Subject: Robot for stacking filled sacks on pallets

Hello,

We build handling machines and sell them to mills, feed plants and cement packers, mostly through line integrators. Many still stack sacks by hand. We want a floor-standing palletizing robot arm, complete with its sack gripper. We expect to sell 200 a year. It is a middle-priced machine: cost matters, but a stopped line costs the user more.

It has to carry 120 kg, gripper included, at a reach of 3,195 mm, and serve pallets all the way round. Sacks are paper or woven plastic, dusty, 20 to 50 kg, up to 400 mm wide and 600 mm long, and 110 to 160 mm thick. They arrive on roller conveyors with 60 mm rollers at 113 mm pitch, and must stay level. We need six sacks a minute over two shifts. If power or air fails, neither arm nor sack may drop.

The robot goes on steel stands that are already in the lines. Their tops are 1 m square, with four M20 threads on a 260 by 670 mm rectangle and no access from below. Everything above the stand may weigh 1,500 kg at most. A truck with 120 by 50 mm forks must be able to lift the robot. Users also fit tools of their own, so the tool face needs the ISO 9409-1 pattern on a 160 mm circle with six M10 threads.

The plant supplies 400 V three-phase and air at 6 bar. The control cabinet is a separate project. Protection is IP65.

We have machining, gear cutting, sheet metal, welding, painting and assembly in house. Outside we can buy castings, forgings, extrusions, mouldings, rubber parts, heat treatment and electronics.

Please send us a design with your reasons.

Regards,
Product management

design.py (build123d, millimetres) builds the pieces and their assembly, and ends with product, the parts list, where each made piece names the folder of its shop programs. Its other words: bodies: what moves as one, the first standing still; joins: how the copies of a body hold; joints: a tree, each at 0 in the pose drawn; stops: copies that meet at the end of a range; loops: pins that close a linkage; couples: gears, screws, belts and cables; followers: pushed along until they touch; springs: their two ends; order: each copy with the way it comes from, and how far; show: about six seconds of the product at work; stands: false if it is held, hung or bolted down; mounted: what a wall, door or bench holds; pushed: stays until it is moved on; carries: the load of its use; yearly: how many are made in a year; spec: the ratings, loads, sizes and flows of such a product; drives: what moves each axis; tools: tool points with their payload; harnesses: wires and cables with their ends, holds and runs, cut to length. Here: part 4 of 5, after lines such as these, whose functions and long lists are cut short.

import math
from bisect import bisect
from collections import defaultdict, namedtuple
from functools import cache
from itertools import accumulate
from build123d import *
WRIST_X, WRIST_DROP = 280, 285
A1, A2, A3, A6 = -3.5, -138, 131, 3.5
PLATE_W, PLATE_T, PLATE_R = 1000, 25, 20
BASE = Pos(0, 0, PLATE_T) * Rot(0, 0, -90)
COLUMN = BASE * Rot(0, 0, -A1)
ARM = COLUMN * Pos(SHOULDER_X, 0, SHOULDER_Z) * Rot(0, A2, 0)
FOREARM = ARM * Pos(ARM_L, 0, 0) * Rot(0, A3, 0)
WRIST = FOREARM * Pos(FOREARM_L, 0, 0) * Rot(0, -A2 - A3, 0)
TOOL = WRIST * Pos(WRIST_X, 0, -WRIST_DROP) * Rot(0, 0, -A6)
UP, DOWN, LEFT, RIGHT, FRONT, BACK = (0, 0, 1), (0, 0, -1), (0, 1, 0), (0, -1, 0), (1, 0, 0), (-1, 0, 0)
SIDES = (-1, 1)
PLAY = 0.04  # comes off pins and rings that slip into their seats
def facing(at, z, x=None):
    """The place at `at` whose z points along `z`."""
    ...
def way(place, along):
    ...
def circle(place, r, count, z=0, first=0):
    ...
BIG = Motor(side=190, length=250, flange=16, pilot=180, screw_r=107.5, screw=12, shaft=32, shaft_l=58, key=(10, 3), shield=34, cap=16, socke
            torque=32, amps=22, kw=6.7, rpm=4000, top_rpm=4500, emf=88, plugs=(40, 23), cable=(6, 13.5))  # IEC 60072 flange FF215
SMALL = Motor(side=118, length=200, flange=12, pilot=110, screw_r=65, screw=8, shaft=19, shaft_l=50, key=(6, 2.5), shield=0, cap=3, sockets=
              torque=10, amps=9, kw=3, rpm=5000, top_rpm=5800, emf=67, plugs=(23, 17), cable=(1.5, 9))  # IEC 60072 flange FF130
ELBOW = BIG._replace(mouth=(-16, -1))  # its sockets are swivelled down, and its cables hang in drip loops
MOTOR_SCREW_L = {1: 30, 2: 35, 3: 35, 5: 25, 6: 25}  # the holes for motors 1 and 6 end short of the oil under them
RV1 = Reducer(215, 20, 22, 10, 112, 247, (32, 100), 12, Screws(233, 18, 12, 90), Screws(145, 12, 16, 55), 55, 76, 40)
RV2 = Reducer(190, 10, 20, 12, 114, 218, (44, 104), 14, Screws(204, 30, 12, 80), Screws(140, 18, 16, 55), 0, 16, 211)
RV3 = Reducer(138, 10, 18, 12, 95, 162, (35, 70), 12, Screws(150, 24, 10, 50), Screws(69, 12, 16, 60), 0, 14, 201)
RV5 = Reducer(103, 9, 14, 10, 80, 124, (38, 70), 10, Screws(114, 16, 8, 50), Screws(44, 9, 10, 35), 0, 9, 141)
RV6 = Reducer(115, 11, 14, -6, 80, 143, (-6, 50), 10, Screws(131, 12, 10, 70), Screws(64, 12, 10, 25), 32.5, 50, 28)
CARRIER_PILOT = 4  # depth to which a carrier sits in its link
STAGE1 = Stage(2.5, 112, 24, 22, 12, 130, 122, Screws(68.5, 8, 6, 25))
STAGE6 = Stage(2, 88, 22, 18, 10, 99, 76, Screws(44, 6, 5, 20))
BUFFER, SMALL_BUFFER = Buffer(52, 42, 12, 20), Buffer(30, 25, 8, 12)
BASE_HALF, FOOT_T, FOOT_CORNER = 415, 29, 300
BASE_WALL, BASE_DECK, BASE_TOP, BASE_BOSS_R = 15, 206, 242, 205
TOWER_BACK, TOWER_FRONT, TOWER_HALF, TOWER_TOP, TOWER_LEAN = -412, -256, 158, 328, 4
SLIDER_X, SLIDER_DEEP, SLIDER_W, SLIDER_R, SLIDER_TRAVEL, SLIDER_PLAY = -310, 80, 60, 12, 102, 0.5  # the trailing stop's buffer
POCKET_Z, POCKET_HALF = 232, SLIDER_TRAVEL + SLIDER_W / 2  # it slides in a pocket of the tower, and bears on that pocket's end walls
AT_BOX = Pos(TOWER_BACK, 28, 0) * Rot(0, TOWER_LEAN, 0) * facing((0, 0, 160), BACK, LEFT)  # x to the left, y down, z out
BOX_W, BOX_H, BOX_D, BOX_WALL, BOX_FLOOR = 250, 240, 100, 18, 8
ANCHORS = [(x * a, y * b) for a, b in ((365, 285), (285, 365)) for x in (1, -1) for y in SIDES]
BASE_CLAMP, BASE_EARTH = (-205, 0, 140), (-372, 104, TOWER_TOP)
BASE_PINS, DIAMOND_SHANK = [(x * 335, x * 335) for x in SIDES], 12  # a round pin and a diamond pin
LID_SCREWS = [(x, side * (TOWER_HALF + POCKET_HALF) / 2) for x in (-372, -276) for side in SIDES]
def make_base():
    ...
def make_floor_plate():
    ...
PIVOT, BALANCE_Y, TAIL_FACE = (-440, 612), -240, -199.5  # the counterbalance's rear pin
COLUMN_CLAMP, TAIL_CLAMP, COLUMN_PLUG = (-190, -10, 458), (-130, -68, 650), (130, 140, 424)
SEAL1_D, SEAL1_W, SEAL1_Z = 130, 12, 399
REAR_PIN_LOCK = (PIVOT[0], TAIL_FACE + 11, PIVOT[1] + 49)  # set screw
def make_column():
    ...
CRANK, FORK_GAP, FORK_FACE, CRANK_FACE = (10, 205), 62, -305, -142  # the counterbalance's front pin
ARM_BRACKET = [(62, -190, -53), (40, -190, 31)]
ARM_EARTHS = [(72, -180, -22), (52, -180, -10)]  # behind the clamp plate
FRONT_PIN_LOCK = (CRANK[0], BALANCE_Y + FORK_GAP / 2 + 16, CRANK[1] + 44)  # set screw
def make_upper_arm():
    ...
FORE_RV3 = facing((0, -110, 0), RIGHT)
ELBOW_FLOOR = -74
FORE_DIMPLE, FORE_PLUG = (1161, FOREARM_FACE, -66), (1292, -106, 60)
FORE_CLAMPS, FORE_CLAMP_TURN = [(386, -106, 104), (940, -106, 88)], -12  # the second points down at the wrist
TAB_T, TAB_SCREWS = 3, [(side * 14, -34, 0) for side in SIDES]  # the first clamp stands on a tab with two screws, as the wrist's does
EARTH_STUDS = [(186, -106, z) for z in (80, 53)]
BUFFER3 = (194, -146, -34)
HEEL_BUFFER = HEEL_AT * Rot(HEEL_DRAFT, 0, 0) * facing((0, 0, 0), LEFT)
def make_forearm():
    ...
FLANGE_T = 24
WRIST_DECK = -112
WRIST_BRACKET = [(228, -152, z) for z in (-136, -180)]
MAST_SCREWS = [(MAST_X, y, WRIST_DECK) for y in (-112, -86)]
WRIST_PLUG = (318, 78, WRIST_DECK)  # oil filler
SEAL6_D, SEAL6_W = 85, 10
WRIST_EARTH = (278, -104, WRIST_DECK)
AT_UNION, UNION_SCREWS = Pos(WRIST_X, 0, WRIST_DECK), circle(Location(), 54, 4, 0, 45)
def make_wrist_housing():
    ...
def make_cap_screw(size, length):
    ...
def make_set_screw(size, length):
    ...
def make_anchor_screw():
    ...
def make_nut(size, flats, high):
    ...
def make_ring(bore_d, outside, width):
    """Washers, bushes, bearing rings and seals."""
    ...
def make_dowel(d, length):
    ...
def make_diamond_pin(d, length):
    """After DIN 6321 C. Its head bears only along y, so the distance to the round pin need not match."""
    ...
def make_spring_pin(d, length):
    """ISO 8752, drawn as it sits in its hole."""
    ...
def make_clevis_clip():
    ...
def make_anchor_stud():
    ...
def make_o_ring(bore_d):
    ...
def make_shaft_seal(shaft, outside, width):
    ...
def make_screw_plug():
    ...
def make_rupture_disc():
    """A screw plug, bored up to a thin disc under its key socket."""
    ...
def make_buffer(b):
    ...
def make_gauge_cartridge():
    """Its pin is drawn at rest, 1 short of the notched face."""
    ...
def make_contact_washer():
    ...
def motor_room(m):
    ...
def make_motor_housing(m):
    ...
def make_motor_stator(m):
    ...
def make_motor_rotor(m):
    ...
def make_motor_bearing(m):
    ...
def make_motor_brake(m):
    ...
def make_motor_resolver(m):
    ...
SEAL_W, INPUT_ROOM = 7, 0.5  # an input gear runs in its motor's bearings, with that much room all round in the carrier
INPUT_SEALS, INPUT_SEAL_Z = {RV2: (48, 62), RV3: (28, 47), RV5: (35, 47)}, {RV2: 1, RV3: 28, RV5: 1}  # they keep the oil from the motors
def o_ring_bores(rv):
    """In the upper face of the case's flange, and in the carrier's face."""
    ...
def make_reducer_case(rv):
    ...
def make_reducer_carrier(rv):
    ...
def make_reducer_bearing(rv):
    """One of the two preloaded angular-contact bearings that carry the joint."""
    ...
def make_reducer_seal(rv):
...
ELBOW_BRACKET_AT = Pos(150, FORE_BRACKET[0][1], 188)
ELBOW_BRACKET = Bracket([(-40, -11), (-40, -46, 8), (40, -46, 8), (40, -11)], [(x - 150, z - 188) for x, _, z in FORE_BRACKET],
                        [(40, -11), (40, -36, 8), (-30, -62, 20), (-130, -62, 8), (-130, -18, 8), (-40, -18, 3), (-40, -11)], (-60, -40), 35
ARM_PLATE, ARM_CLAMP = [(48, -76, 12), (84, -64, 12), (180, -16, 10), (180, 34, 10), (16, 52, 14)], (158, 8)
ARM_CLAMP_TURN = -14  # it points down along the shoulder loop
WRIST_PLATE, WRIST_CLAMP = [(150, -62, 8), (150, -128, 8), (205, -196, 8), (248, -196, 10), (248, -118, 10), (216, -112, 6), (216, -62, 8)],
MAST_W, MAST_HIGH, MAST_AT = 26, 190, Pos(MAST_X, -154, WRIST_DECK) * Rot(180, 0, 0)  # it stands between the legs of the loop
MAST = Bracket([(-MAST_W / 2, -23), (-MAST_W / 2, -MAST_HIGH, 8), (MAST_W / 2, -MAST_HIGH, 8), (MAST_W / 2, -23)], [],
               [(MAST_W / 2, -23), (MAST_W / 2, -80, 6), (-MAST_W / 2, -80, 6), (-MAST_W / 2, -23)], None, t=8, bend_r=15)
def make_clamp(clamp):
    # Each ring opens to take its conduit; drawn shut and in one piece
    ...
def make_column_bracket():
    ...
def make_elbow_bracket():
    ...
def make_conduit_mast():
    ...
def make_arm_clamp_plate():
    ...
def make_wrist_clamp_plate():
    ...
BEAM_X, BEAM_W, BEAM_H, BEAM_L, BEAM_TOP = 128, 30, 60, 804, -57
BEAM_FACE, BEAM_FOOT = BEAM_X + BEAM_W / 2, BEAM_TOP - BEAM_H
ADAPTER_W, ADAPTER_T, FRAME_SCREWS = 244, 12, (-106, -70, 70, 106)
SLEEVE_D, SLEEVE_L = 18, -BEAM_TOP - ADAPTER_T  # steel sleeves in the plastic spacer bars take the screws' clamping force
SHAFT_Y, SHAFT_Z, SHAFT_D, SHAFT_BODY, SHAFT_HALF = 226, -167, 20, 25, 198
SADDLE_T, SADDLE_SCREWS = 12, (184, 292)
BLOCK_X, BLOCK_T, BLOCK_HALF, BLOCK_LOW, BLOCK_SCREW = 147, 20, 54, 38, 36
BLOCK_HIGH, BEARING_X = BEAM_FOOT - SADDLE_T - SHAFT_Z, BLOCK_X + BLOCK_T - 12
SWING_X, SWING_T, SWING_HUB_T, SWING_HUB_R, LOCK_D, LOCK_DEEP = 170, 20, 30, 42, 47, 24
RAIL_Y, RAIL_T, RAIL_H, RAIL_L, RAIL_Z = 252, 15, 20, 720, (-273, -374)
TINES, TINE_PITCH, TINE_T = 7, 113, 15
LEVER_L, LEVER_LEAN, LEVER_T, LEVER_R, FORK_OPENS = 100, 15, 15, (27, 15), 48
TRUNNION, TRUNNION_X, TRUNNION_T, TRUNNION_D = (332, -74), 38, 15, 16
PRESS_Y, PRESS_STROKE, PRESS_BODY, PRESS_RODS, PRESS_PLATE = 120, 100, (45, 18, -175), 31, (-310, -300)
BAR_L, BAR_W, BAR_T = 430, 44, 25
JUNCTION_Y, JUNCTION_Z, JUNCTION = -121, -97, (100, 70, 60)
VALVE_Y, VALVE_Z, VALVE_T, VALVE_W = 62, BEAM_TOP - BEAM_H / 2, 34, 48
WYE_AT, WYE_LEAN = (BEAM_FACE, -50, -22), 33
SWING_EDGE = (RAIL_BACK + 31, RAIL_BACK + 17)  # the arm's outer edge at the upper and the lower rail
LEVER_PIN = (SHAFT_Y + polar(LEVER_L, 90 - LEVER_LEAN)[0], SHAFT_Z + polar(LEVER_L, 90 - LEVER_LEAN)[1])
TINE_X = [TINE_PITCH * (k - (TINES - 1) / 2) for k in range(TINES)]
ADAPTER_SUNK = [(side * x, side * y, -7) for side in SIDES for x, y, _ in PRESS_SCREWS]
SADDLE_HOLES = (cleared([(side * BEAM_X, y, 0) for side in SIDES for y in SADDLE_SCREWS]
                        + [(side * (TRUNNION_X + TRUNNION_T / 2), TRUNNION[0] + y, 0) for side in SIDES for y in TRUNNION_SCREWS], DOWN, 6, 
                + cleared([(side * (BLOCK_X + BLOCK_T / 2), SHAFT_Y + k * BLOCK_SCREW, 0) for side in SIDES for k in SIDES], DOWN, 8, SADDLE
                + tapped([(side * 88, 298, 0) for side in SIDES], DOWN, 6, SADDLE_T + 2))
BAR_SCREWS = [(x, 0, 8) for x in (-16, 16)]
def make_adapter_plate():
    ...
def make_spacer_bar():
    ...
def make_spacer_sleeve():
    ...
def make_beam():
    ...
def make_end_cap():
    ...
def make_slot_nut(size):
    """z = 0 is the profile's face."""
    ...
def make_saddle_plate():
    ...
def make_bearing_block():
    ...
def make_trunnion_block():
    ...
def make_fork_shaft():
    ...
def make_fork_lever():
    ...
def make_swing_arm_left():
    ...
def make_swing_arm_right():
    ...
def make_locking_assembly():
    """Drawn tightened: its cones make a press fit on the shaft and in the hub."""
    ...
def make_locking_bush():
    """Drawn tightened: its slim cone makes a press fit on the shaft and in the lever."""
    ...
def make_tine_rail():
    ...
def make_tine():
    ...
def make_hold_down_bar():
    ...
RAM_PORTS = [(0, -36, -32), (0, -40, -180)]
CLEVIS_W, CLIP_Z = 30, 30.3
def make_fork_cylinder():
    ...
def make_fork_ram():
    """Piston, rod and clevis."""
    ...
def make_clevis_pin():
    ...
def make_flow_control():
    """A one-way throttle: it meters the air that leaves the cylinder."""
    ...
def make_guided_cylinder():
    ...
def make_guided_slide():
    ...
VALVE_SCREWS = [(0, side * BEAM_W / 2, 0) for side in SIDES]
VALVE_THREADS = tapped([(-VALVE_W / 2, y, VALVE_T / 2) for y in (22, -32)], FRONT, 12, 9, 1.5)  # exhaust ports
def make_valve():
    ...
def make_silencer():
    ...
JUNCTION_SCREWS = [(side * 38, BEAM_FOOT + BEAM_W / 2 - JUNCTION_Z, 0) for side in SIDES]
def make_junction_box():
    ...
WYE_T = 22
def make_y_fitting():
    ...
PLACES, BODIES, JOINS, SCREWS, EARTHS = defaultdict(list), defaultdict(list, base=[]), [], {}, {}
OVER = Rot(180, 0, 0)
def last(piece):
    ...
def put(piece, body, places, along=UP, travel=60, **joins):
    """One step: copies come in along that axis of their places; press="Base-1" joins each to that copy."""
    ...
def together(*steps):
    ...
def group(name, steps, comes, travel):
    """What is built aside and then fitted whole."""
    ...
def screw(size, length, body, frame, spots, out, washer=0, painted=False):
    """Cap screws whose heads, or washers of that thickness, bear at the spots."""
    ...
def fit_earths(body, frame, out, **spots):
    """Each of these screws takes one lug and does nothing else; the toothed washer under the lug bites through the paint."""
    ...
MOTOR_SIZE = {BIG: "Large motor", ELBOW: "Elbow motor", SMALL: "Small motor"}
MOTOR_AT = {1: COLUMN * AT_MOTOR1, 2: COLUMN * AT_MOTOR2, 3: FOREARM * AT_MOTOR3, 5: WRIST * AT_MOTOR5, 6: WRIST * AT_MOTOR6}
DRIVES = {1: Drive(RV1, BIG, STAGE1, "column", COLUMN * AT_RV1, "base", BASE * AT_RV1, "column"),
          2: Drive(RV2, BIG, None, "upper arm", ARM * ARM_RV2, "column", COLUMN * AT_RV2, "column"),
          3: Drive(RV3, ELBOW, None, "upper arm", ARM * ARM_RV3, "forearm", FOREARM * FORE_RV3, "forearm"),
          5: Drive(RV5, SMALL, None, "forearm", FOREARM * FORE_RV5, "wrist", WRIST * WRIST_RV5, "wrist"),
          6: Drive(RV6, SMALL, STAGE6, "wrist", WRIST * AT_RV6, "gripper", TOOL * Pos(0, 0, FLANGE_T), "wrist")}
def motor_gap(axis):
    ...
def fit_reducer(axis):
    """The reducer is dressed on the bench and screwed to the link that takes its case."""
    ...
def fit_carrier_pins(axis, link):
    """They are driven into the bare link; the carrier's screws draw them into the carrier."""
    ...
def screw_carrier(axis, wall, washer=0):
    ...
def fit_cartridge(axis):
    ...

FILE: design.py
def fit_motor(axis):
    # Motors 1 and 6 stand over oil and are bedded on flange sealant, which is left out
    _, m, stage, *_, body = DRIVES[axis]
    name, at, room, rotor = MOTOR_SIZE[m], MOTOR_AT[axis], motor_room(m), f"rotor {axis}"
    steps = [together(put(f"{name} housing", body, at, DOWN, 200), put(f"{name} rotor", rotor, at), *[put(f"{name} {part}", body, at) for part in ("stator", "brake", "resolver")],
                      put(f"{name} bearing", body, [at * Pos(0, 0, z) for z in (room.front, room.rear)]))]
    steps += [put(f"Pinion A{axis}", rotor, at) if stage else put(f"Reducer A{axis} input gear", rotor, at * Pos(0, 0, motor_gap(axis))),
              put("Set screw", rotor, at * facing((m.shaft / 2 + m.key[1] + 6, 0, SET_SCREW_Z), FRONT), travel=20)]
    return group(f"motor {axis}", steps, way(at, DOWN), 280) + screw(m.screw, MOTOR_SCREW_L[axis], body, at, circle(Location(), m.screw_r, 4, -m.flange, 45), DOWN)


AT_SLIDER = BASE * Pos(SLIDER_X, -SLIDER_TRAVEL, POCKET_Z)


def fit_turntable():
    column = [put("Column", "column", COLUMN), put("Shaft seal A1", "column", COLUMN * Pos(0, 0, SEAL1_Z), DOWN, 90, press="Column-1"), *fit_reducer(1),
              put("Base", "base", BASE, DOWN, 150), *screw_carrier(1, BASE_TOP - CARRIER_PILOT - BASE_DECK),
              put("Base conduit clamp", "base", BASE * facing(BASE_CLAMP, DOWN), travel=160)]
    stud, lid_at = ANCHORS[0], BASE * Pos(0, 0, TOWER_TOP)
    on_foot = lambda p, z: BASE * Pos(*p, FOOT_T - 2 + z)
    return [{"put": put("Floor plate", "base", BASE)["put"]},
            *[put(pin, "base", BASE * Pos(*p, 2 - PLATE_T) * Rot(0, 0, 45), press="Floor plate-1") for pin, p in zip(("Dowel 20x40", "Diamond pin"), BASE_PINS)],
            *group("turntable", column, UP, 100),
            put("Anchor stud", "base", BASE * Pos(*stud, 136)), put("Washer M24", "base", [on_foot(p, 0) for p in ANCHORS], travel=115),
            put("Anchor screw", "base", [on_foot(p, 4) for p in ANCHORS[1:]]), *[put("Nut M24", "base", on_foot(stud, 4 + 21.5 * k), travel=110) for k in range(3)],
            put("Stop slider", "stop slider", AT_SLIDER, travel=110), put("Stop lid", "base", lid_at, travel=15),
            *screw(8, 20, "base", lid_at, [(*p, LID_T) for p in LID_SCREWS], UP), *fit_earths("base", BASE, UP, tower=BASE_EARTH), fit_cartridge(1), *fit_motor(1),
            put("Screw plug", "column", COLUMN * Pos(COLUMN_PLUG), travel=20),
            put("Stacked conduit clamp", "column", COLUMN * Pos(COLUMN_CLAMP)), put("Single conduit clamp", "column", COLUMN * facing(TAIL_CLAMP, LEFT)),
            *fit_bracket("Column bracket", "column", COLUMN * COLUMN_BRACKET_AT, COLUMN_BRACKET)]


def fit_bracket(piece, body, at, bracket):
    return [put(piece, body, at, RIGHT), *screw(10, 20, body, at, [(x, -SHEET_T, z) for x, z in bracket.holes], RIGHT, 2),
            *fit_stud_clamp(body, at * Pos(*bracket.stud), bracket.turned)]


def fit_stud_clamp(body, at, turned):
    return [put("Stacked conduit clamp", body, at * Rot(0, 0, turned), travel=20), put("Lock nut M10", body, at * Pos(0, 0, -SHEET_T) * OVER, travel=10)]


def fit_tabbed_clamp(body, at):
    return [put("Tabbed conduit clamp", body, at), *screw(8, 16, body, at * Pos(0, 0, TAB_T), TAB_SCREWS, UP, 1.6)]


def fit_clamp_plate(piece, body, frame, screws, clamp_at, fit_clamp, **how):
    at = frame * facing((0, screws[0][1], 0), RIGHT)
    steps = group(piece.lower(), [put(piece, body, at), *fit_clamp(body, at * Pos(*clamp_at, SHEET_T), **how)], way(frame, BACK), 300)
    return steps + screw(10, 20, body, at, [(x, z, SHEET_T) for x, _, z in screws], UP, 2)


def fit_upper_arm():
    arm = [put("Upper arm", "upper arm", ARM), *fit_reducer(2), *fit_reducer(3), *fit_earths("upper arm", ARM, RIGHT, arm_in=ARM_EARTHS[0], arm_out=ARM_EARTHS[1])]
    return [*group("upper arm", arm, way(ARM, RIGHT), 400), *screw_carrier(2, motor_gap(2)), fit_cartridge(2), *fit_motor(2)]


def fit_forearm():
    arm = [put("Forearm", "forearm", FOREARM), fit_carrier_pins(3, "Forearm-1"), *fit_reducer(5), put("Painted screw plug", "forearm", FOREARM * facing(FORE_PLUG, RIGHT)),
           *[put("Buffer", "forearm", FOREARM * at, travel=25) for at in (facing(BUFFER3, DOWN), HEEL_BUFFER)],
           *fit_bracket("Elbow bracket", "forearm", FOREARM * ELBOW_BRACKET_AT, ELBOW_BRACKET),
           *fit_tabbed_clamp("forearm", FOREARM * facing(FORE_CLAMPS[0], RIGHT)), put("Twin conduit clamp", "forearm", FOREARM * facing(FORE_CLAMPS[1], RIGHT) * Rot(0, 0, FORE_CLAMP_TURN)),
           *fit_earths("forearm", FOREARM, RIGHT, forearm_in=EARTH_STUDS[0], forearm_out=EARTH_STUDS[1])]
    return [*group("forearm", arm, way(FOREARM, LEFT), 300), *screw_carrier(3, ELBOW_FLOOR - FORE_RV3.position.Y, 3), fit_cartridge(3), *fit_motor(3)]

def fit_wrist():
    union = WRIST * AT_UNION
    wrist = [put("Wrist housing", "wrist", WRIST), fit_carrier_pins(5, "Wrist housing-1"),
             *fit_reducer(6), put("Shaft seal A6", "wrist", WRIST * Pos(WRIST_X, 0, WRIST_DECK - SEAL6_W), press="Wrist housing-1"),
             put("Tool flange", "gripper", TOOL, DOWN), *screw_carrier(6, FLANGE_T - FLANGE_SEAT),
             put("Dowel 10x20", "gripper", TOOL * Pos(FLANGE_PIN) * Pos(0, 0, -10), DOWN, press="Tool flange-1")]
    return [*group("wrist", wrist, way(WRIST, LEFT), 40), *screw_carrier(5, 20, 2), fit_cartridge(5), fit_cartridge(6),
            together(put("Rotary union stator", "wrist", union, travel=220), put("Rotary union rotor", "gripper", union * Rot(0, 0, -A6))),
            *screw(5, 25, "wrist", union * Pos(0, 0, UNION_T), UNION_SCREWS, UP), *fit_earths("wrist", WRIST, UP, wrist_in=WRIST_EARTH),
            *fit_motor(5), *fit_motor(6), put("Screw plug", "wrist", WRIST * Pos(WRIST_PLUG), travel=20),
            put("Conduit mast", "wrist", WRIST * MAST_AT, DOWN), *screw(8, 20, "wrist", WRIST * Pos(0, 0, MAST.t), MAST_SCREWS, UP),
            *fit_clamp_plate("Wrist clamp plate", "wrist", WRIST, WRIST_BRACKET, WRIST_CLAMP, fit_tabbed_clamp)]


def fit_counterbalance():
    cylinder, rod = "balance cylinder", "balance rod"
    rear, front = (BALANCE * facing((eye.width / 2, 0, z), BACK, neck) for eye, z, neck in ((REAR_EYE, 0, UP), (ROD_EYE, BALANCE_L, DOWN)))
    rear_seat, front_seat = (at * Pos(eye_seats(eye)[1].at) for at, eye in ((rear, REAR_EYE), (front, ROD_EYE)))
    manifold, gland, piston = (BALANCE * Pos(0, 0, z) for z in (MANIFOLD_Z, MANIFOLD_Z + MANIFOLD_T, BALANCE_L - PISTON_BACK - PISTON_T))
    guide = lambda grooves: Pos(0, 0, grooves["guide strip"][0][1])
    ram = [put("Balance rod", rod, piston * Pos(0, 0, PISTON_T)), put("Piston O-ring", rod, piston * Pos(0, 0, PISTON_T - ROD_RELIEF[1] / 2), DOWN), put("Balance piston", rod, piston, DOWN),
           put("Piston seal", rod, piston * Pos(0, 0, PISTON_CUP.z), DOWN), put("Piston guide strip", rod, piston * guide(PISTON_GROOVES), DOWN)]
    head = [put("Balance gland", cylinder, gland), put("Gland O-ring", cylinder, gland * Pos(0, 0, -7), DOWN),
            put("Rod seal", cylinder, gland * Pos(0, 0, ROD_CUP.z + ROD_CUP.high + 1) * OVER, DOWN), put("Rod wiper", cylinder, gland * Pos(0, 0, WIPER.z)),
            put("Rod guide strip", cylinder, gland * guide(GLAND_GROOVES), DOWN)]
    bellows = [put("Bellows", cylinder, gland, press="Balance gland-1"), put("Gland cuff clamp", cylinder, gland * Pos(0, 0, CUFFS["Gland"].z), DOWN, 20, clamp="Bellows-1"),
               put("Rod cuff clamp", rod, gland * Pos(0, 0, CUFFS["Rod"].z), travel=20)]  # it squeezes the small cuff onto the rod, and travels with that
    unit = [put("Balance barrel", cylinder, BALANCE * Pos(0, 0, REAR_EYE.flat)), put("Balance rear eye", cylinder, rear, BACK, weld="Balance barrel-1"),
            put("Balance manifold", cylinder, manifold, weld="Balance barrel-1"), put("Grease nipple", cylinder, rear * facing(NIPPLE_HOLE[0].at, LEFT)),
            *group("balance ram", ram, way(BALANCE, UP), 300), *group("balance gland", head, way(BALANCE, UP), 280),
            *screw(8, 35, cylinder, gland * Pos(0, 0, GLAND_T), GLAND_SCREWS, UP),
            *group("bellows", bellows, way(BALANCE, UP), 260),
            put("Balance rod eye", rod, front, BACK),
            together(put("Front bearing outer ring", rod, front_seat, press="Balance rod eye-1"), put("Front bearing inner ring", "upper arm", front_seat)),
            put("Accumulator", cylinder, [manifold * facing((0, side * ACCUMULATOR_Y, 0), DOWN) for side in SIDES], travel=20),
            *[put(piece, cylinder, manifold * facing((0, side * MANIFOLD_EAR[1], GALLERY_Z), (0, side, 0)))
              for piece, side in zip(("Rupture disc", "Screw plug"), SIDES)],  # the disc guards the accumulators against overfilling, and vents downward
            put("Pressure gauge", cylinder, manifold * facing(GAUGE_PORT, BACK)), put("Filling valve", cylinder, manifold * facing(FILL_PORT, BACK)),
            put("Breather", cylinder, BALANCE * facing((0, BARREL_D / 2, BREATHER_Z), LEFT))]
    cap = COLUMN * facing((PIVOT[0], TAIL_FACE - CAP_Z, PIVOT[1]), RIGHT)
    return [*group("counterbalance", unit, way(BALANCE, DOWN), 200),
            put("Front pin", "upper arm", ARM * facing((CRANK[0], FORK_FACE, CRANK[1]), RIGHT), travel=140),
            put("Rear pin", "column", cap, travel=150, press="Column-1"),  # through the empty eye: its tight shank passes no bearing
            together(put("Rear bearing outer ring", cylinder, rear_seat, press="Balance rear eye-1"), put("Rear bearing inner ring", "column", rear_seat)),
            put("Rear pin sleeve", "column", cap * Pos(0, 0, -COLLAR_L)), put("Pin cap", "column", cap), *screw(8, 20, "column", cap * Pos(0, 0, CAP_T), CAP_SCREWS, UP),
            *[put("Pin set screw", body, frame * Pos(at) * Pos(0, 0, -sunk)) for body, frame, at, sunk in (("column", COLUMN, REAR_PIN_LOCK, 4), ("upper arm", ARM, FRONT_PIN_LOCK, 6))]]


HALF = {"left": TOOL, "right": TOOL * Rot(0, 0, 180)}
AT_RAM = facing((0, *TRUNNION), (0, LEVER_PIN[0] - TRUNNION[0], LEVER_PIN[1] - TRUNNION[1]), FRONT)
AT_SHAFT = facing((0, SHAFT_Y, SHAFT_Z), FRONT, LEFT) * Rot(0, 0, -LEVER_LEAN)
BEAM_FRONT = TOOL * facing((BEAM_FACE, 0, 0), FRONT, LEFT)
LOOP_CLAMP, HOSE_CLAMP = TOOL * facing((BEAM_FACE - BEAM_W, -140, BEAM_TOP - BEAM_W / 2), BACK, LEFT), TOOL * facing((BEAM_X, 20, BEAM_FOOT), DOWN, LEFT)

LEAD_CLAMPS = [TOOL * facing((BEAM_FACE - BEAM_W, y, BEAM_FOOT + BEAM_W / 2), BACK, LEFT) for y in (60, -230)]


def fit_fork(hand):
    half, fork, cylinder, ram = HALF[hand], f"{hand} fork", f"{hand} cylinder", f"{hand} ram"
    lever, saddle = half * AT_SHAFT * Pos(0, 0, -LEVER_T / 2), half * Pos(0, 0, BEAM_FOOT)
    shaft = [put("Fork shaft", fork, half * AT_SHAFT), put("Fork lever", fork, lever, travel=220), put("Lever bush", fork, lever * Pos(0, LEVER_L), press=last("Fork lever")),
             put("Locking bush", fork, lever, travel=220, press=last("Fork lever"))]
    JOINS.append([last("Locking bush"), last("Fork shaft"), "press"])  # cone clamps, which their screws free again
    for side, arm in zip(SIDES, ("Swing arm right", "Swing arm left")):
        at = lambda x: half * facing((side * x, SHAFT_Y, SHAFT_Z), (side, 0, 0), (0, side, 0))
        shaft += [put("Bearing block", "gripper", at(BLOCK_X)),
                  together(put("Bearing outer ring", "gripper", at(BEARING_X), press=last("Bearing block")), put("Bearing inner ring", fork, at(BEARING_X))),
                  put("Shim ring", fork, at(BLOCK_X + BLOCK_T)), put(arm, fork, at(SWING_X)), put("Locking assembly", fork, at(SWING_X + SWING_HUB_T - LOCK_DEEP), press=last(arm))]
        JOINS.append([last("Locking assembly"), last("Fork shaft"), "press"])
    comb = [put("Tine rail", fork, [half * facing((0, RAIL_Y, z), LEFT) for z in RAIL_Z]),
            put("Tine", fork, [half * facing((x - TINE_T / 2, 0, 0), FRONT) for x in TINE_X], BACK),
            *screw(6, 30, fork, half, [(x, RAIL_Y + RAIL_T, z) for x in TINE_X for z in RAIL_Z], LEFT)]
    shaft += group(f"{hand} comb", comb, way(half, RIGHT), 60)
    for edge, z, length in zip(SWING_EDGE, RAIL_Z, (45, 30)):
        shaft += screw(8, length, fork, half, [(side * (SWING_X + SWING_T / 2), SHAFT_Y + edge, z) for side in SIDES], LEFT)
    drive = [together(put("Fork cylinder", cylinder, half * AT_RAM), put("Fork ram", ram, half * AT_RAM))]
    for side in SIDES:
        at = half * facing((side * (TRUNNION_X + TRUNNION_T / 2) - TRUNNION_T / 2, *TRUNNION), FRONT)
        bushed = [put("Trunnion block", "gripper", at), put("Trunnion bush", "gripper", at, press=last("Trunnion block"))]
        drive += group(last("Trunnion block").lower(), bushed, way(half, (side, 0, 0)), 30)
    pin = half * facing((-CLEVIS_W / 2, *LEVER_PIN), FRONT)
    under = lambda holes: [(*h.at[:2], -SADDLE_T) for h in holes]
    unit = [put("Saddle plate", "gripper", saddle), put("Small conduit clamp", "gripper", saddle * facing(under(SADDLE_HOLES[12:])[hand == "left"], DOWN, LEFT)),
            *group(cylinder, drive, UP, 60), *screw(6, 25, "gripper", saddle, under(SADDLE_HOLES[4:8]), DOWN),
            *group(fork, shaft, DOWN, 150), *screw(8, 25, "gripper", saddle, [h.at for h in SADDLE_HOLES[8:12]], UP),
            put("Clevis pin", ram, pin, DOWN, 38), put("Clevis clip", ram, pin * Pos(0, 0, CLIP_Z), BACK, 18, snap=last("Clevis pin")),
            put("Flow control", cylinder, [half * AT_RAM * facing(at, RIGHT, FRONT if hand == "left" else BACK) for at in RAM_PORTS], travel=15)]
    return [*group(f"{hand} fork unit", unit, DOWN, 150), *screw(6, 20, "gripper", saddle, under(SADDLE_HOLES[:4]), DOWN)]


def fit_gripper():
    body, middle = "gripper", BEAM_TOP - BEAM_H / 2
    frame_screws = [(side * BEAM_X, y, 0) for side in SIDES for y in FRAME_SCREWS]
    valve, junction, wye = BEAM_FRONT * Pos(VALVE_Y, VALVE_Z), BEAM_FRONT * Pos(JUNCTION_Y, JUNCTION_Z), BEAM_FRONT * Pos(*WYE_AT[1:]) * Rot(0, 0, WYE_LEAN)
    steps = [put("Beam", body, [TOOL * facing((side * BEAM_X, 0, middle), LEFT) for side in SIDES]),
             put("Slot nut M6", body, [TOOL * facing((x, y, BEAM_TOP), UP, LEFT) for x, y, _ in frame_screws]
                 + [half * facing((side * BEAM_X, y, BEAM_FOOT), DOWN, LEFT) for half in HALF.values() for side in SIDES for y in SADDLE_SCREWS] + [LOOP_CLAMP, HOSE_CLAMP, *LEAD_CLAMPS], FRONT, BEAM_L),
             put("Single conduit clamp", body, LOOP_CLAMP), put("Small conduit clamp", body, HOSE_CLAMP), put("Mini conduit clamp", body, LEAD_CLAMPS),
             put("Slot nut M4", body, [valve * Pos(at) for at in VALVE_SCREWS] + [junction * Pos(at) for at in JUNCTION_SCREWS], FRONT, BEAM_L),
             *[put("End cap", body, TOOL * facing((side * BEAM_X, end * BEAM_L / 2, middle), (0, end, 0)), press=f"Beam-{k}") for k, side in enumerate(SIDES, 1) for end in SIDES]]
    for hand, half in HALF.items():
        at = half * Pos(BEAM_X, 0, -ADAPTER_T)
        sleeved = [put("Spacer bar", body, at), put("Spacer sleeve", body, [at * Pos(0, y, -SLEEVE_L) for y in FRAME_SCREWS], press=last("Spacer bar"))]
        steps += group(f"{hand} spacer", sleeved, UP, 60)
    steps += [put("Adapter plate", body, TOOL), *screw(6, 65, body, TOOL, frame_screws, UP)]
    for hand, side in zip(HALF, (1, -1)):
        at, slide = TOOL * Pos(0, side * PRESS_Y), f"{hand} hold-down"
        bar = at * Pos(0, 0, PRESS_PLATE[0] - BAR_T)
        steps += [together(put("Guided cylinder", body, at, DOWN, 150), put("Guided slide", slide, at)), *screw(6, 16, body, TOOL, [p for p in ADAPTER_SUNK if p[1] * side > 0], UP),
                  put("Hold-down bar", slide, bar, DOWN), *screw(6, 25, slide, bar, BAR_SCREWS, DOWN, 1.6), *fit_fork(hand)]
    valves = [valve * Pos(0, 0, k * VALVE_T) for k in (0, 1)]
    steps += [*[put("Valve", body, at) for at in valves], *screw(4, 75, body, valve * Pos(0, 0, 2 * VALVE_T), VALVE_SCREWS, UP),
              put("Silencer", body, [at * facing(port.at, BACK) for at in valves for port in VALVE_THREADS], travel=15),
              put("Junction box", body, junction), *screw(4, 12, body, junction * Pos(0, 0, 4), JUNCTION_SCREWS, UP),
              put("Y fitting", body, wye), *screw(4, 30, body, wye, [(0, 0, WYE_T)], UP)]
    return [*group("gripper", steps, DOWN, 60), *screw(10, 25, body, TOOL * Pos(0, 0, -ADAPTER_T), FLANGE_SCREWS, DOWN, 2)]


BOX = BASE * AT_BOX * Pos(0, 0, GASKET_T)


def fit_connector_box():
    wall, board, panel = BOX * AT_SOCKETS, BOX * AT_BOARD, BOX * Pos(0, 0, BOX_D + GASKET_T)
    tub = [put("Connector box", "base", BOX), *[put(f"{kind} gland", "base", [BOX * Pos(*p) * OVER for p in spots]) for kind, spots in ENTRIES.items()],
           *fit_earths("base", BOX, UP, box_in=BOX_EARTHS[0], box_out=BOX_EARTHS[1]), *fit_earths("base", wall, UP, box_wall=(*BOX_STRAP, 0)),
           put("Standoff", "base", [BOX * Pos(at) for at in BOARD_POSTS]), put("Resolver board", "base", board, travel=90),
           *screw(3, 6, "base", board, [(*p, BOARD_T) for p in BOARD_SCREWS], UP),
           put("Motor socket", "base", wall * Pos(*MOTOR_SOCKET)), *screw(5, 10, "base", wall * Pos(*MOTOR_SOCKET), [(*p, 4) for p in MOTOR_SOCKET_SCREWS], UP),
           *[put(piece, "base", wall * Pos(*at)) for piece, at in ROUND_SOCKETS.items()]]
    return [put("Box gasket", "base", BASE * AT_BOX), *group("connector box", tub, way(BOX, UP), 80), *screw(6, 90, "base", BOX, [well.at for well in BOX_SEATS], UP),
            put("Box gasket", "base", BOX * Pos(0, 0, BOX_D)), put("Connector panel", "base", panel), *screw(4, 12, "base", panel, [(*p, PANEL_T) for p in PANEL_SCREWS], UP)]


ORDER = [*fit_turntable(), *fit_upper_arm(), *fit_forearm(), *fit_wrist(), *fit_counterbalance(), *fit_gripper(), *fit_connector_box(),
         *fit_clamp_plate("Arm clamp plate", "upper arm", ARM, ARM_BRACKET, ARM_CLAMP, fit_stud_clamp, turned=ARM_CLAMP_TURN)]  # it covers two earth screws, and so follows the cables

if __name__ == "__main__":
    assembly = Compound(children=[
        *[at * make_column() for at in PLACES["Column"]],  # Column
        *[at * make_shaft_seal(2 * RV1.hollow_r, SEAL1_D, SEAL1_W) for at in PLACES["Shaft seal A1"]],  # Shaft seal A1
        *[at * make_reducer_case(RV1) for at in PLACES["Reducer A1 case"]],  # Reducer A1 case
        *[at * make_reducer_carrier(RV1) for at in PLACES["Reducer A1 carrier"]],  # Reducer A1 carrier
        *[at * make_reducer_bearing(RV1) for at in PLACES["Reducer A1 main bearing"]],  # Reducer A1 main bearing
        *[at * make_reducer_seal(RV1) for at in PLACES["Reducer A1 seal"]],  # Reducer A1 seal
        *[at * make_reducer_disc(RV1) for at in PLACES["Reducer A1 disc"]],  # Reducer A1 disc
        *[at * make_reducer_crank(RV1) for at in PLACES["Reducer A1 crank"]],  # Reducer A1 crank
        *[at * make_centre_gear(RV1, STAGE1) for at in PLACES["Reducer A1 input gear"]],  # Reducer A1 input gear
        *[at * make_centre_bearing(RV1) for at in PLACES["Reducer A1 input bearing"]],  # Reducer A1 input bearing
        *[at * make_guard_tube_a1() for at in PLACES["Guard tube A1"]],  # Guard tube A1
        *[at * make_wheel_a1() for at in PLACES["Wheel A1"]],  # Wheel A1
        *[at * make_screw_plug() for at in PLACES["Screw plug"]],  # Screw plug
        *[at * make_screw_plug() for at in PLACES["Painted screw plug"]],  # Painted screw plug
        *[at * make_gauge_cartridge() for at in PLACES["Zeroing cartridge"]],  # Zeroing cartridge
        *[at * make_o_ring(o_ring_bores(RV1)[0]) for at in PLACES["Case O-ring A1"]],  # Case O-ring A1
        *[at * make_o_ring(o_ring_bores(RV1)[1]) for at in PLACES["Carrier O-ring A1"]],  # Carrier O-ring A1
        *[at * make_stop_dog() for at in PLACES["Stop dog"]],  # Stop dog
        *[at * make_base() for at in PLACES["Base"]],  # Base
        *[at * make_clamp(CLAMPS["Base"]) for at in PLACES["Base conduit clamp"]],  # Base conduit clamp
        *[at * make_floor_plate() for at in PLACES["Floor plate"]],  # Floor plate
        *[at * make_dowel(20, 40) for at in PLACES["Dowel 20x40"]],  # Dowel 20x40
        *[at * make_diamond_pin(20, 40) for at in PLACES["Diamond pin"]],  # Diamond pin
        *[at * make_anchor_stud() for at in PLACES["Anchor stud"]],  # Anchor stud
        *[at * make_ring(25, 44, 4) for at in PLACES["Washer M24"]],  # Washer M24
        *[at * make_anchor_screw() for at in PLACES["Anchor screw"]],  # Anchor screw
        *[at * make_nut(24, 36, 21.5) for at in PLACES["Nut M24"]],  # Nut M24
        *[at * make_stop_slider() for at in PLACES["Stop slider"]],  # Stop slider
        *[at * make_stop_lid() for at in PLACES["Stop lid"]],  # Stop lid
        *[at * make_motor_housing(BIG) for at in PLACES["Large motor housing"]],  # Large motor housing
        *[at * make_motor_rotor(BIG) for at in PLACES["Large motor rotor"]],  # Large motor rotor
        *[at * make_motor_stator(BIG) for at in PLACES["Large motor stator"]],  # Large motor stator
        *[at * make_motor_brake(BIG) for at in PLACES["Large motor brake"]],  # Large motor brake
        *[at * make_motor_resolver(BIG) for at in PLACES["Large motor resolver"]],  # Large motor resolver
        *[at * make_motor_bearing(BIG) for at in PLACES["Large motor bearing"]],  # Large motor bearing
        *[at * make_pinion_a1() for at in PLACES["Pinion A1"]],  # Pinion A1
        *[at * make_set_screw(6, 6) for at in PLACES["Set screw"]],  # Set screw
        *[at * make_buffer(BUFFER) for at in PLACES["Buffer"]],  # Buffer
        *[at * make_buffer(SMALL_BUFFER) for at in PLACES["Small buffer"]],  # Small buffer
        *[at * make_contact_washer() for at in PLACES["Contact washer"]],  # Contact washer
        *[at * make_clamp(CLAMPS["Stacked"]) for at in PLACES["Stacked conduit clamp"]],  # Stacked conduit clamp
        *[at * make_clamp(CLAMPS["Single"]) for at in PLACES["Single conduit clamp"]],  # Single conduit clamp
        *[at * make_column_bracket() for at in PLACES["Column bracket"]],  # Column bracket
        *[at * make_ring(10.5, 20, 2) for at in PLACES["Washer M10"]],  # Washer M10
        *[at * make_nut(10, 16, 5) for at in PLACES["Lock nut M10"]],  # Lock nut M10
        *[at * make_upper_arm() for at in PLACES["Upper arm"]],  # Upper arm
        *[at * make_reducer_case(RV2) for at in PLACES["Reducer A2 case"]],  # Reducer A2 case
        *[at * make_reducer_carrier(RV2) for at in PLACES["Reducer A2 carrier"]],  # Reducer A2 carrier
        *[at * make_reducer_bearing(RV2) for at in PLACES["Reducer A2 main bearing"]],  # Reducer A2 main bearing
        *[at * make_reducer_seal(RV2) for at in PLACES["Reducer A2 seal"]],  # Reducer A2 seal
        *[at * make_reducer_disc(RV2) for at in PLACES["Reducer A2 disc"]],  # Reducer A2 disc
        *[at * make_reducer_crank(RV2) for at in PLACES["Reducer A2 crank"]],  # Reducer A2 crank
        *[at * make_shaft_seal(*INPUT_SEALS[RV2], SEAL_W) for at in PLACES["Reducer A2 input seal"]],  # Reducer A2 input seal
        *[at * make_o_ring(o_ring_bores(RV2)[0]) for at in PLACES["Case O-ring A2"]],  # Case O-ring A2
        *[at * make_o_ring(o_ring_bores(RV2)[1]) for at in PLACES["Carrier O-ring A2"]],  # Carrier O-ring A2
        *[at * make_reducer_case(RV3) for at in PLACES["Reducer A3 case"]],  # Reducer A3 case
        *[at * make_reducer_carrier(RV3) for at in PLACES["Reducer A3 carrier"]],  # Reducer A3 carrier
        *[at * make_reducer_bearing(RV3) for at in PLACES["Reducer A3 main bearing"]],  # Reducer A3 main bearing
        *[at * make_reducer_seal(RV3) for at in PLACES["Reducer A3 seal"]],  # Reducer A3 seal
        *[at * make_reducer_disc(RV3) for at in PLACES["Reducer A3 disc"]],  # Reducer A3 disc
        *[at * make_reducer_crank(RV3) for at in PLACES["Reducer A3 crank"]],  # Reducer A3 crank
        *[at * make_shaft_seal(*INPUT_SEALS[RV3], SEAL_W) for at in PLACES["Reducer A3 input seal"]],  # Reducer A3 input seal
        *[at * make_spring_pin(16, 40) for at in PLACES["Spring pin 16x40"]],  # Spring pin 16x40
        *[at * make_motor_housing(ELBOW) for at in PLACES["Elbow motor housing"]],  # Elbow motor housing
        *[at * make_motor_rotor(ELBOW) for at in PLACES["Elbow motor rotor"]],  # Elbow motor rotor
        *[at * make_motor_stator(ELBOW) for at in PLACES["Elbow motor stator"]],  # Elbow motor stator
        *[at * make_motor_brake(ELBOW) for at in PLACES["Elbow motor brake"]],  # Elbow motor brake
        *[at * make_motor_resolver(ELBOW) for at in PLACES["Elbow motor resolver"]],  # Elbow motor resolver
        *[at * make_motor_bearing(ELBOW) for at in PLACES["Elbow motor bearing"]],  # Elbow motor bearing
        *[at * make_o_ring(o_ring_bores(RV3)[0]) for at in PLACES["Case O-ring A3"]],  # Case O-ring A3
        *[at * make_o_ring(o_ring_bores(RV3)[1]) for at in PLACES["Carrier O-ring A3"]],  # Carrier O-ring A3
        *[at * make_arm_clamp_plate() for at in PLACES["Arm clamp plate"]],  # Arm clamp plate
        *[at * make_input_gear(RV2, BIG, motor_gap(2)) for at in PLACES["Reducer A2 input gear"]],  # Reducer A2 input gear
        *[at * make_forearm() for at in PLACES["Forearm"]],  # Forearm
        *[at * make_reducer_case(RV5) for at in PLACES["Reducer A5 case"]],  # Reducer A5 case
        *[at * make_reducer_carrier(RV5) for at in PLACES["Reducer A5 carrier"]],  # Reducer A5 carrier
        *[at * make_reducer_bearing(RV5) for at in PLACES["Reducer A5 main bearing"]],  # Reducer A5 main bearing
        *[at * make_reducer_seal(RV5) for at in PLACES["Reducer A5 seal"]],  # Reducer A5 seal
        *[at * make_reducer_disc(RV5) for at in PLACES["Reducer A5 disc"]],  # Reducer A5 disc
        *[at * make_reducer_crank(RV5) for at in PLACES["Reducer A5 crank"]],  # Reducer A5 crank
        *[at * make_shaft_seal(*INPUT_SEALS[RV5], SEAL_W) for at in PLACES["Reducer A5 input seal"]],  # Reducer A5 input seal
        *[at * make_spring_pin(12, 30) for at in PLACES["Spring pin 12x30"]],  # Spring pin 12x30
        *[at * make_o_ring(o_ring_bores(RV5)[0]) for at in PLACES["Case O-ring A5"]],  # Case O-ring A5
        *[at * make_o_ring(o_ring_bores(RV5)[1]) for at in PLACES["Carrier O-ring A5"]],  # Carrier O-ring A5
        *[at * make_elbow_bracket() for at in PLACES["Elbow bracket"]],  # Elbow bracket
        *[at * make_clamp(CLAMPS["Twin"]) for at in PLACES["Twin conduit clamp"]],  # Twin conduit clamp
        *[at * make_clamp(CLAMPS["Tabbed"]) for at in PLACES["Tabbed conduit clamp"]],  # Tabbed conduit clamp
        *[at * make_ring(8.4, 16, 1.6) for at in PLACES["Washer M8"]],  # Washer M8
        *[at * make_ring(6.4, 12, 1.6) for at in PLACES["Washer M6"]],  # Washer M6
        *[at * make_ring(17, 30, 3) for at in PLACES["Washer M16"]],  # Washer M16
        *[at * make_input_gear(RV3, BIG, motor_gap(3)) for at in PLACES["Reducer A3 input gear"]],  # Reducer A3 input gear
        *[at * make_wrist_housing() for at in PLACES["Wrist housing"]],  # Wrist housing
        *[at * make_reducer_case(RV6) for at in PLACES["Reducer A6 case"]],  # Reducer A6 case
        *[at * make_reducer_carrier(RV6) for at in PLACES["Reducer A6 carrier"]],  # Reducer A6 carrier
        *[at * make_reducer_bearing(RV6) for at in PLACES["Reducer A6 main bearing"]],  # Reducer A6 main bearing
        *[at * make_reducer_seal(RV6) for at in PLACES["Reducer A6 seal"]],  # Reducer A6 seal
        *[at * make_reducer_disc(RV6) for at in PLACES["Reducer A6 disc"]],  # Reducer A6 disc
        *[at * make_reducer_crank(RV6) for at in PLACES["Reducer A6 crank"]],  # Reducer A6 crank
        *[at * make_centre_gear(RV6, STAGE6) for at in PLACES["Reducer A6 input gear"]],  # Reducer A6 input gear
        *[at * make_centre_bearing(RV6) for at in PLACES["Reducer A6 input bearing"]],  # Reducer A6 input bearing
        *[at * make_guard_tube_a6() for at in PLACES["Guard tube A6"]],  # Guard tube A6
        *[at * make_wheel_a6() for at in PLACES["Wheel A6"]],  # Wheel A6
        *[at * make_o_ring(o_ring_bores(RV6)[0]) for at in PLACES["Case O-ring A6"]],  # Case O-ring A6
        *[at * make_o_ring(o_ring_bores(RV6)[1]) for at in PLACES["Carrier O-ring A6"]],  # Carrier O-ring A6
        *[at * make_shaft_seal(2 * RV6.hollow_r, SEAL6_D, SEAL6_W) for at in PLACES["Shaft seal A6"]],  # Shaft seal A6
        *[at * make_tool_flange() for at in PLACES["Tool flange"]],  # Tool flange
        *[at * make_dowel(10, 20) for at in PLACES["Dowel 10x20"]],  # Dowel 10x20
        *[at * make_motor_housing(SMALL) for at in PLACES["Small motor housing"]],  # Small motor housing
        *[at * make_motor_rotor(SMALL) for at in PLACES["Small motor rotor"]],  # Small motor rotor
        *[at * make_motor_stator(SMALL) for at in PLACES["Small motor stator"]],  # Small motor stator
        *[at * make_motor_brake(SMALL) for at in PLACES["Small motor brake"]],  # Small motor brake
        *[at * make_motor_resolver(SMALL) for at in PLACES["Small motor resolver"]],  # Small motor resolver
        *[at * make_motor_bearing(SMALL) for at in PLACES["Small motor bearing"]],  # Small motor bearing
        *[at * make_input_gear(RV5, SMALL, motor_gap(5)) for at in PLACES["Reducer A5 input gear"]],  # Reducer A5 input gear
        *[at * make_pinion_a6() for at in PLACES["Pinion A6"]],  # Pinion A6
        *[at * make_union_stator() for at in PLACES["Rotary union stator"]],  # Rotary union stator
        *[at * make_union_rotor() for at in PLACES["Rotary union rotor"]],  # Rotary union rotor
        *[at * make_conduit_mast() for at in PLACES["Conduit mast"]],  # Conduit mast
        *[at * make_wrist_clamp_plate() for at in PLACES["Wrist clamp plate"]],  # Wrist clamp plate
        *[at * make_balance_rod() for at in PLACES["Balance rod"]],  # Balance rod
        *[at * make_o_ring(21) for at in PLACES["Piston O-ring"]],  # Piston O-ring
        *[at * make_balance_piston() for at in PLACES["Balance piston"]],  # Balance piston
        *[at * make_cup(PISTON_CUP) for at in PLACES["Piston seal"]],  # Piston seal
        *[at * make_guide_strip(BALANCE_BORE - 2 * GUIDE_T, BALANCE_BORE - PLAY) for at in PLACES["Piston guide strip"]],  # Piston guide strip
        *[at * make_balance_gland() for at in PLACES["Balance gland"]],  # Balance gland
        *[at * make_o_ring(55) for at in PLACES["Gland O-ring"]],  # Gland O-ring
        *[at * make_cup(ROD_CUP) for at in PLACES["Rod seal"]],  # Rod seal
        *[at * make_cup(WIPER) for at in PLACES["Rod wiper"]],  # Rod wiper
        *[at * make_guide_strip(BALANCE_ROD + PLAY, BALANCE_ROD + 2 * GUIDE_T) for at in PLACES["Rod guide strip"]],  # Rod guide strip
        *[at * make_balance_barrel() for at in PLACES["Balance barrel"]],  # Balance barrel
        *[at * make_balance_rear_eye() for at in PLACES["Balance rear eye"]],  # Balance rear eye
        *[at * make_balance_manifold() for at in PLACES["Balance manifold"]],  # Balance manifold
        *[at * make_grease_nipple() for at in PLACES["Grease nipple"]],  # Grease nipple
        *[at * make_eye_bearing(REAR_EYE, True) for at in PLACES["Rear bearing outer ring"]],  # Rear bearing outer ring
        *[at * make_eye_bearing(REAR_EYE, False) for at in PLACES["Rear bearing inner ring"]],  # Rear bearing inner ring
        *[at * make_rear_pin_sleeve() for at in PLACES["Rear pin sleeve"]],  # Rear pin sleeve
        *[at * make_bellows() for at in PLACES["Bellows"]],  # Bellows
        *[at * make_cuff_clamp(CUFFS["Gland"]) for at in PLACES["Gland cuff clamp"]],  # Gland cuff clamp

        *[at * make_cuff_clamp(CUFFS["Rod"]) for at in PLACES["Rod cuff clamp"]],  # Rod cuff clamp
        *[at * make_balance_rod_eye() for at in PLACES["Balance rod eye"]],  # Balance rod eye
        *[at * make_eye_bearing(ROD_EYE, True) for at in PLACES["Front bearing outer ring"]],  # Front bearing outer ring
        *[at * make_eye_bearing(ROD_EYE, False) for at in PLACES["Front bearing inner ring"]],  # Front bearing inner ring
        *[at * make_accumulator() for at in PLACES["Accumulator"]],  # Accumulator
        *[at * make_rupture_disc() for at in PLACES["Rupture disc"]],  # Rupture disc
        *[at * make_pressure_gauge() for at in PLACES["Pressure gauge"]],  # Pressure gauge
        *[at * make_capped_valve(12, 12) for at in PLACES["Filling valve"]],  # Filling valve
        *[at * make_capped_valve(8, 7) for at in PLACES["Breather"]],  # Breather
        *[at * make_front_pin() for at in PLACES["Front pin"]],  # Front pin
        *[at * make_rear_pin() for at in PLACES["Rear pin"]],  # Rear pin
        *[at * make_pin_cap() for at in PLACES["Pin cap"]],  # Pin cap
        *[at * make_set_screw(8, 20) for at in PLACES["Pin set screw"]],  # Pin set screw
        *[at * make_beam() for at in PLACES["Beam"]],  # Beam
        *[at * make_slot_nut(6) for at in PLACES["Slot nut M6"]],  # Slot nut M6
        *[at * make_clamp(CLAMPS["Small"]) for at in PLACES["Small conduit clamp"]],  # Small conduit clamp
        *[at * make_clamp(CLAMPS["Mini"]) for at in PLACES["Mini conduit clamp"]],  # Mini conduit clamp
        *[at * make_slot_nut(4) for at in PLACES["Slot nut M4"]],  # Slot nut M4
        *[at * make_end_cap() for at in PLACES["End cap"]],  # End cap
        *[at * make_spacer_bar() for at in PLACES["Spacer bar"]],  # Spacer bar
        *[at * make_spacer_sleeve() for at in PLACES["Spacer sleeve"]],  # Spacer sleeve
        *[at * make_adapter_plate() for at in PLACES["Adapter plate"]],  # Adapter plate
        *[at * make_guided_cylinder() for at in PLACES["Guided cylinder"]],  # Guided cylinder
        *[at * make_guided_slide() for at in PLACES["Guided slide"]],  # Guided slide
        *[at * make_hold_down_bar() for at in PLACES["Hold-down bar"]],  # Hold-down bar
        *[at * make_fork_shaft() for at in PLACES["Fork shaft"]],  # Fork shaft
        *[at * make_fork_lever() for at in PLACES["Fork lever"]],  # Fork lever
        *[at * make_ring(12.05, 14, LEVER_T) for at in PLACES["Lever bush"]],  # Lever bush
        *[at * make_locking_bush() for at in PLACES["Locking bush"]],  # Locking bush
        *[at * make_bearing_block() for at in PLACES["Bearing block"]],  # Bearing block
        *[at * make_ring(27.4, 42, 12) for at in PLACES["Bearing outer ring"]],  # Bearing outer ring
        *[at * make_ring(SHAFT_D, 27, 12) for at in PLACES["Bearing inner ring"]],  # Bearing inner ring
        *[at * make_ring(20.1, 26, 3) for at in PLACES["Shim ring"]],  # Shim ring
        *[at * make_swing_arm_right() for at in PLACES["Swing arm right"]],  # Swing arm right
        *[at * make_locking_assembly() for at in PLACES["Locking assembly"]],  # Locking assembly
        *[at * make_swing_arm_left() for at in PLACES["Swing arm left"]],  # Swing arm left
        *[at * make_tine_rail() for at in PLACES["Tine rail"]],  # Tine rail
        *[at * make_tine() for at in PLACES["Tine"]],  # Tine
        *[at * make_fork_cylinder() for at in PLACES["Fork cylinder"]],  # Fork cylinder
        *[at * make_fork_ram() for at in PLACES["Fork ram"]],  # Fork ram
        *[at * make_trunnion_block() for at in PLACES["Trunnion block"]],  # Trunnion block
        *[at * make_ring(16.03, 18, TRUNNION_T) for at in PLACES["Trunnion bush"]],  # Trunnion bush
        *[at * make_saddle_plate() for at in PLACES["Saddle plate"]],  # Saddle plate
        *[at * make_clevis_pin() for at in PLACES["Clevis pin"]],  # Clevis pin
        *[at * make_clevis_clip() for at in PLACES["Clevis clip"]],  # Clevis clip
        *[at * make_flow_control() for at in PLACES["Flow control"]],  # Flow control
        *[at * make_valve() for at in PLACES["Valve"]],  # Valve
        *[at * make_silencer() for at in PLACES["Silencer"]],  # Silencer
        *[at * make_junction_box() for at in PLACES["Junction box"]],  # Junction box
        *[at * make_y_fitting() for at in PLACES["Y fitting"]],  # Y fitting
        *[at * make_connector_panel() for at in PLACES["Connector panel"]],  # Connector panel
        *[at * make_motor_socket() for at in PLACES["Motor socket"]],  # Motor socket
        *[at * make_bulkhead(20, 24) for at in PLACES["Data socket"]],  # Data socket
        *[at * make_bulkhead(20, 18) for at in PLACES["Tool socket"]],  # Tool socket
        *[at * make_bulkhead(20, 22) for at in PLACES["Air inlet"]],  # Air inlet
        *[at * make_cable_gland(GLANDS["Large power"]) for at in PLACES["Large power gland"]],  # Large power gland
        *[at * make_cable_gland(GLANDS["Small power"]) for at in PLACES["Small power gland"]],  # Small power gland
        *[at * make_cable_gland(GLANDS["Signal"]) for at in PLACES["Signal gland"]],  # Signal gland
        *[at * make_cable_gland(GLANDS["Earth"]) for at in PLACES["Earth gland"]],  # Earth gland
        *[at * make_cable_gland(GLANDS["Tool"]) for at in PLACES["Tool gland"]],  # Tool gland
        *[at * make_cable_gland(GLANDS["Air"]) for at in PLACES["Air gland"]],  # Air gland
        *[at * make_standoff() for at in PLACES["Standoff"]],  # Standoff
        *[at * make_resolver_board() for at in PLACES["Resolver board"]],  # Resolver board
        *[at * make_box_gasket() for at in PLACES["Box gasket"]],  # Box gasket
        *[at * make_connector_box() for at in PLACES["Connector box"]],  # Connector box
        *[at * make_cap_screw(3, 6) for at in PLACES["Screw M3x6"]],  # Screw M3x6
        *[at * make_cap_screw(4, 12) for at in PLACES["Screw M4x12"]],  # Screw M4x12
        *[at * make_cap_screw(4, 30) for at in PLACES["Screw M4x30"]],  # Screw M4x30
        *[at * make_cap_screw(4, 75) for at in PLACES["Screw M4x75"]],  # Screw M4x75
        *[at * make_cap_screw(5, 10) for at in PLACES["Screw M5x10"]],  # Screw M5x10
        *[at * make_cap_screw(5, 20) for at in PLACES["Screw M5x20"]],  # Screw M5x20
        *[at * make_cap_screw(5, 25) for at in PLACES["Screw M5x25"]],  # Screw M5x25
        *[at * make_cap_screw(6, 12) for at in PLACES["Screw M6x12"]],  # Screw M6x12
        *[at * make_cap_screw(6, 16) for at in PLACES["Screw M6x16"]],  # Screw M6x16
        *[at * make_cap_screw(6, 20) for at in PLACES["Screw M6x20"]],  # Screw M6x20
        *[at * make_cap_screw(6, 25) for at in PLACES["Screw M6x25"]],  # Screw M6x25
        *[at * make_cap_screw(6, 30) for at in PLACES["Screw M6x30"]],  # Screw M6x30
        *[at * make_cap_screw(6, 65) for at in PLACES["Screw M6x65"]],  # Screw M6x65
        *[at * make_cap_screw(6, 90) for at in PLACES["Screw M6x90"]],  # Screw M6x90
        *[at * make_cap_screw(8, 16) for at in PLACES["Screw M8x16"]],  # Screw M8x16
        *[at * make_cap_screw(8, 20) for at in PLACES["Screw M8x20"]],  # Screw M8x20
        *[at * make_cap_screw(8, 25) for at in PLACES["Screw M8x25"]],  # Screw M8x25
        *[at * make_cap_screw(8, 30) for at in PLACES["Screw M8x30"]],  # Screw M8x30
        *[at * make_cap_screw(8, 35) for at in PLACES["Screw M8x35"]],  # Screw M8x35
        *[at * make_cap_screw(8, 45) for at in PLACES["Screw M8x45"]],  # Screw M8x45
        *[at * make_cap_screw(8, 50) for at in PLACES["Painted screw M8x50"]],  # Painted screw M8x50
        *[at * make_cap_screw(10, 20) for at in PLACES["Screw M10x20"]],  # Screw M10x20
        *[at * make_cap_screw(10, 25) for at in PLACES["Screw M10x25"]],  # Screw M10x25
        *[at * make_cap_screw(10, 35) for at in PLACES["Screw M10x35"]],  # Screw M10x35
        *[at * make_cap_screw(10, 50) for at in PLACES["Painted screw M10x50"]],  # Painted screw M10x50
        *[at * make_cap_screw(10, 70) for at in PLACES["Painted screw M10x70"]],  # Painted screw M10x70
        *[at * make_cap_screw(12, 30) for at in PLACES["Screw M12x30"]],  # Screw M12x30
        *[at * make_cap_screw(12, 35) for at in PLACES["Screw M12x35"]],  # Screw M12x35
        *[at * make_cap_screw(12, 80) for at in PLACES["Painted screw M12x80"]],  # Painted screw M12x80
        *[at * make_cap_screw(12, 90) for at in PLACES["Painted screw M12x90"]],  # Painted screw M12x90
        *[at * make_cap_screw(12, 100) for at in PLACES["Painted screw M12x100"]],  # Painted screw M12x100
        *[at * make_cap_screw(16, 55) for at in PLACES["Screw M16x55"]],  # Screw M16x55
        *[at * make_cap_screw(16, 60) for at in PLACES["Screw M16x60"]],  # Screw M16x60
    ])

# ---------------------------------------------------------------- pieces
ORANGE, BLACK, ALU, BRIGHT = "#e8500e paint", "#26282a paint", "aluminium", "steel"
IRON, A356, AL6061, S235, S355, CASE_STEEL, CRMO, POM = ("ductile iron", "aluminium A356", "aluminium 6061-T6", "mild steel S235", "structural steel S355",
                                                         "case-hardening steel 16MnCr5", "alloy steel 42CrMo4", "acetal (POM)")
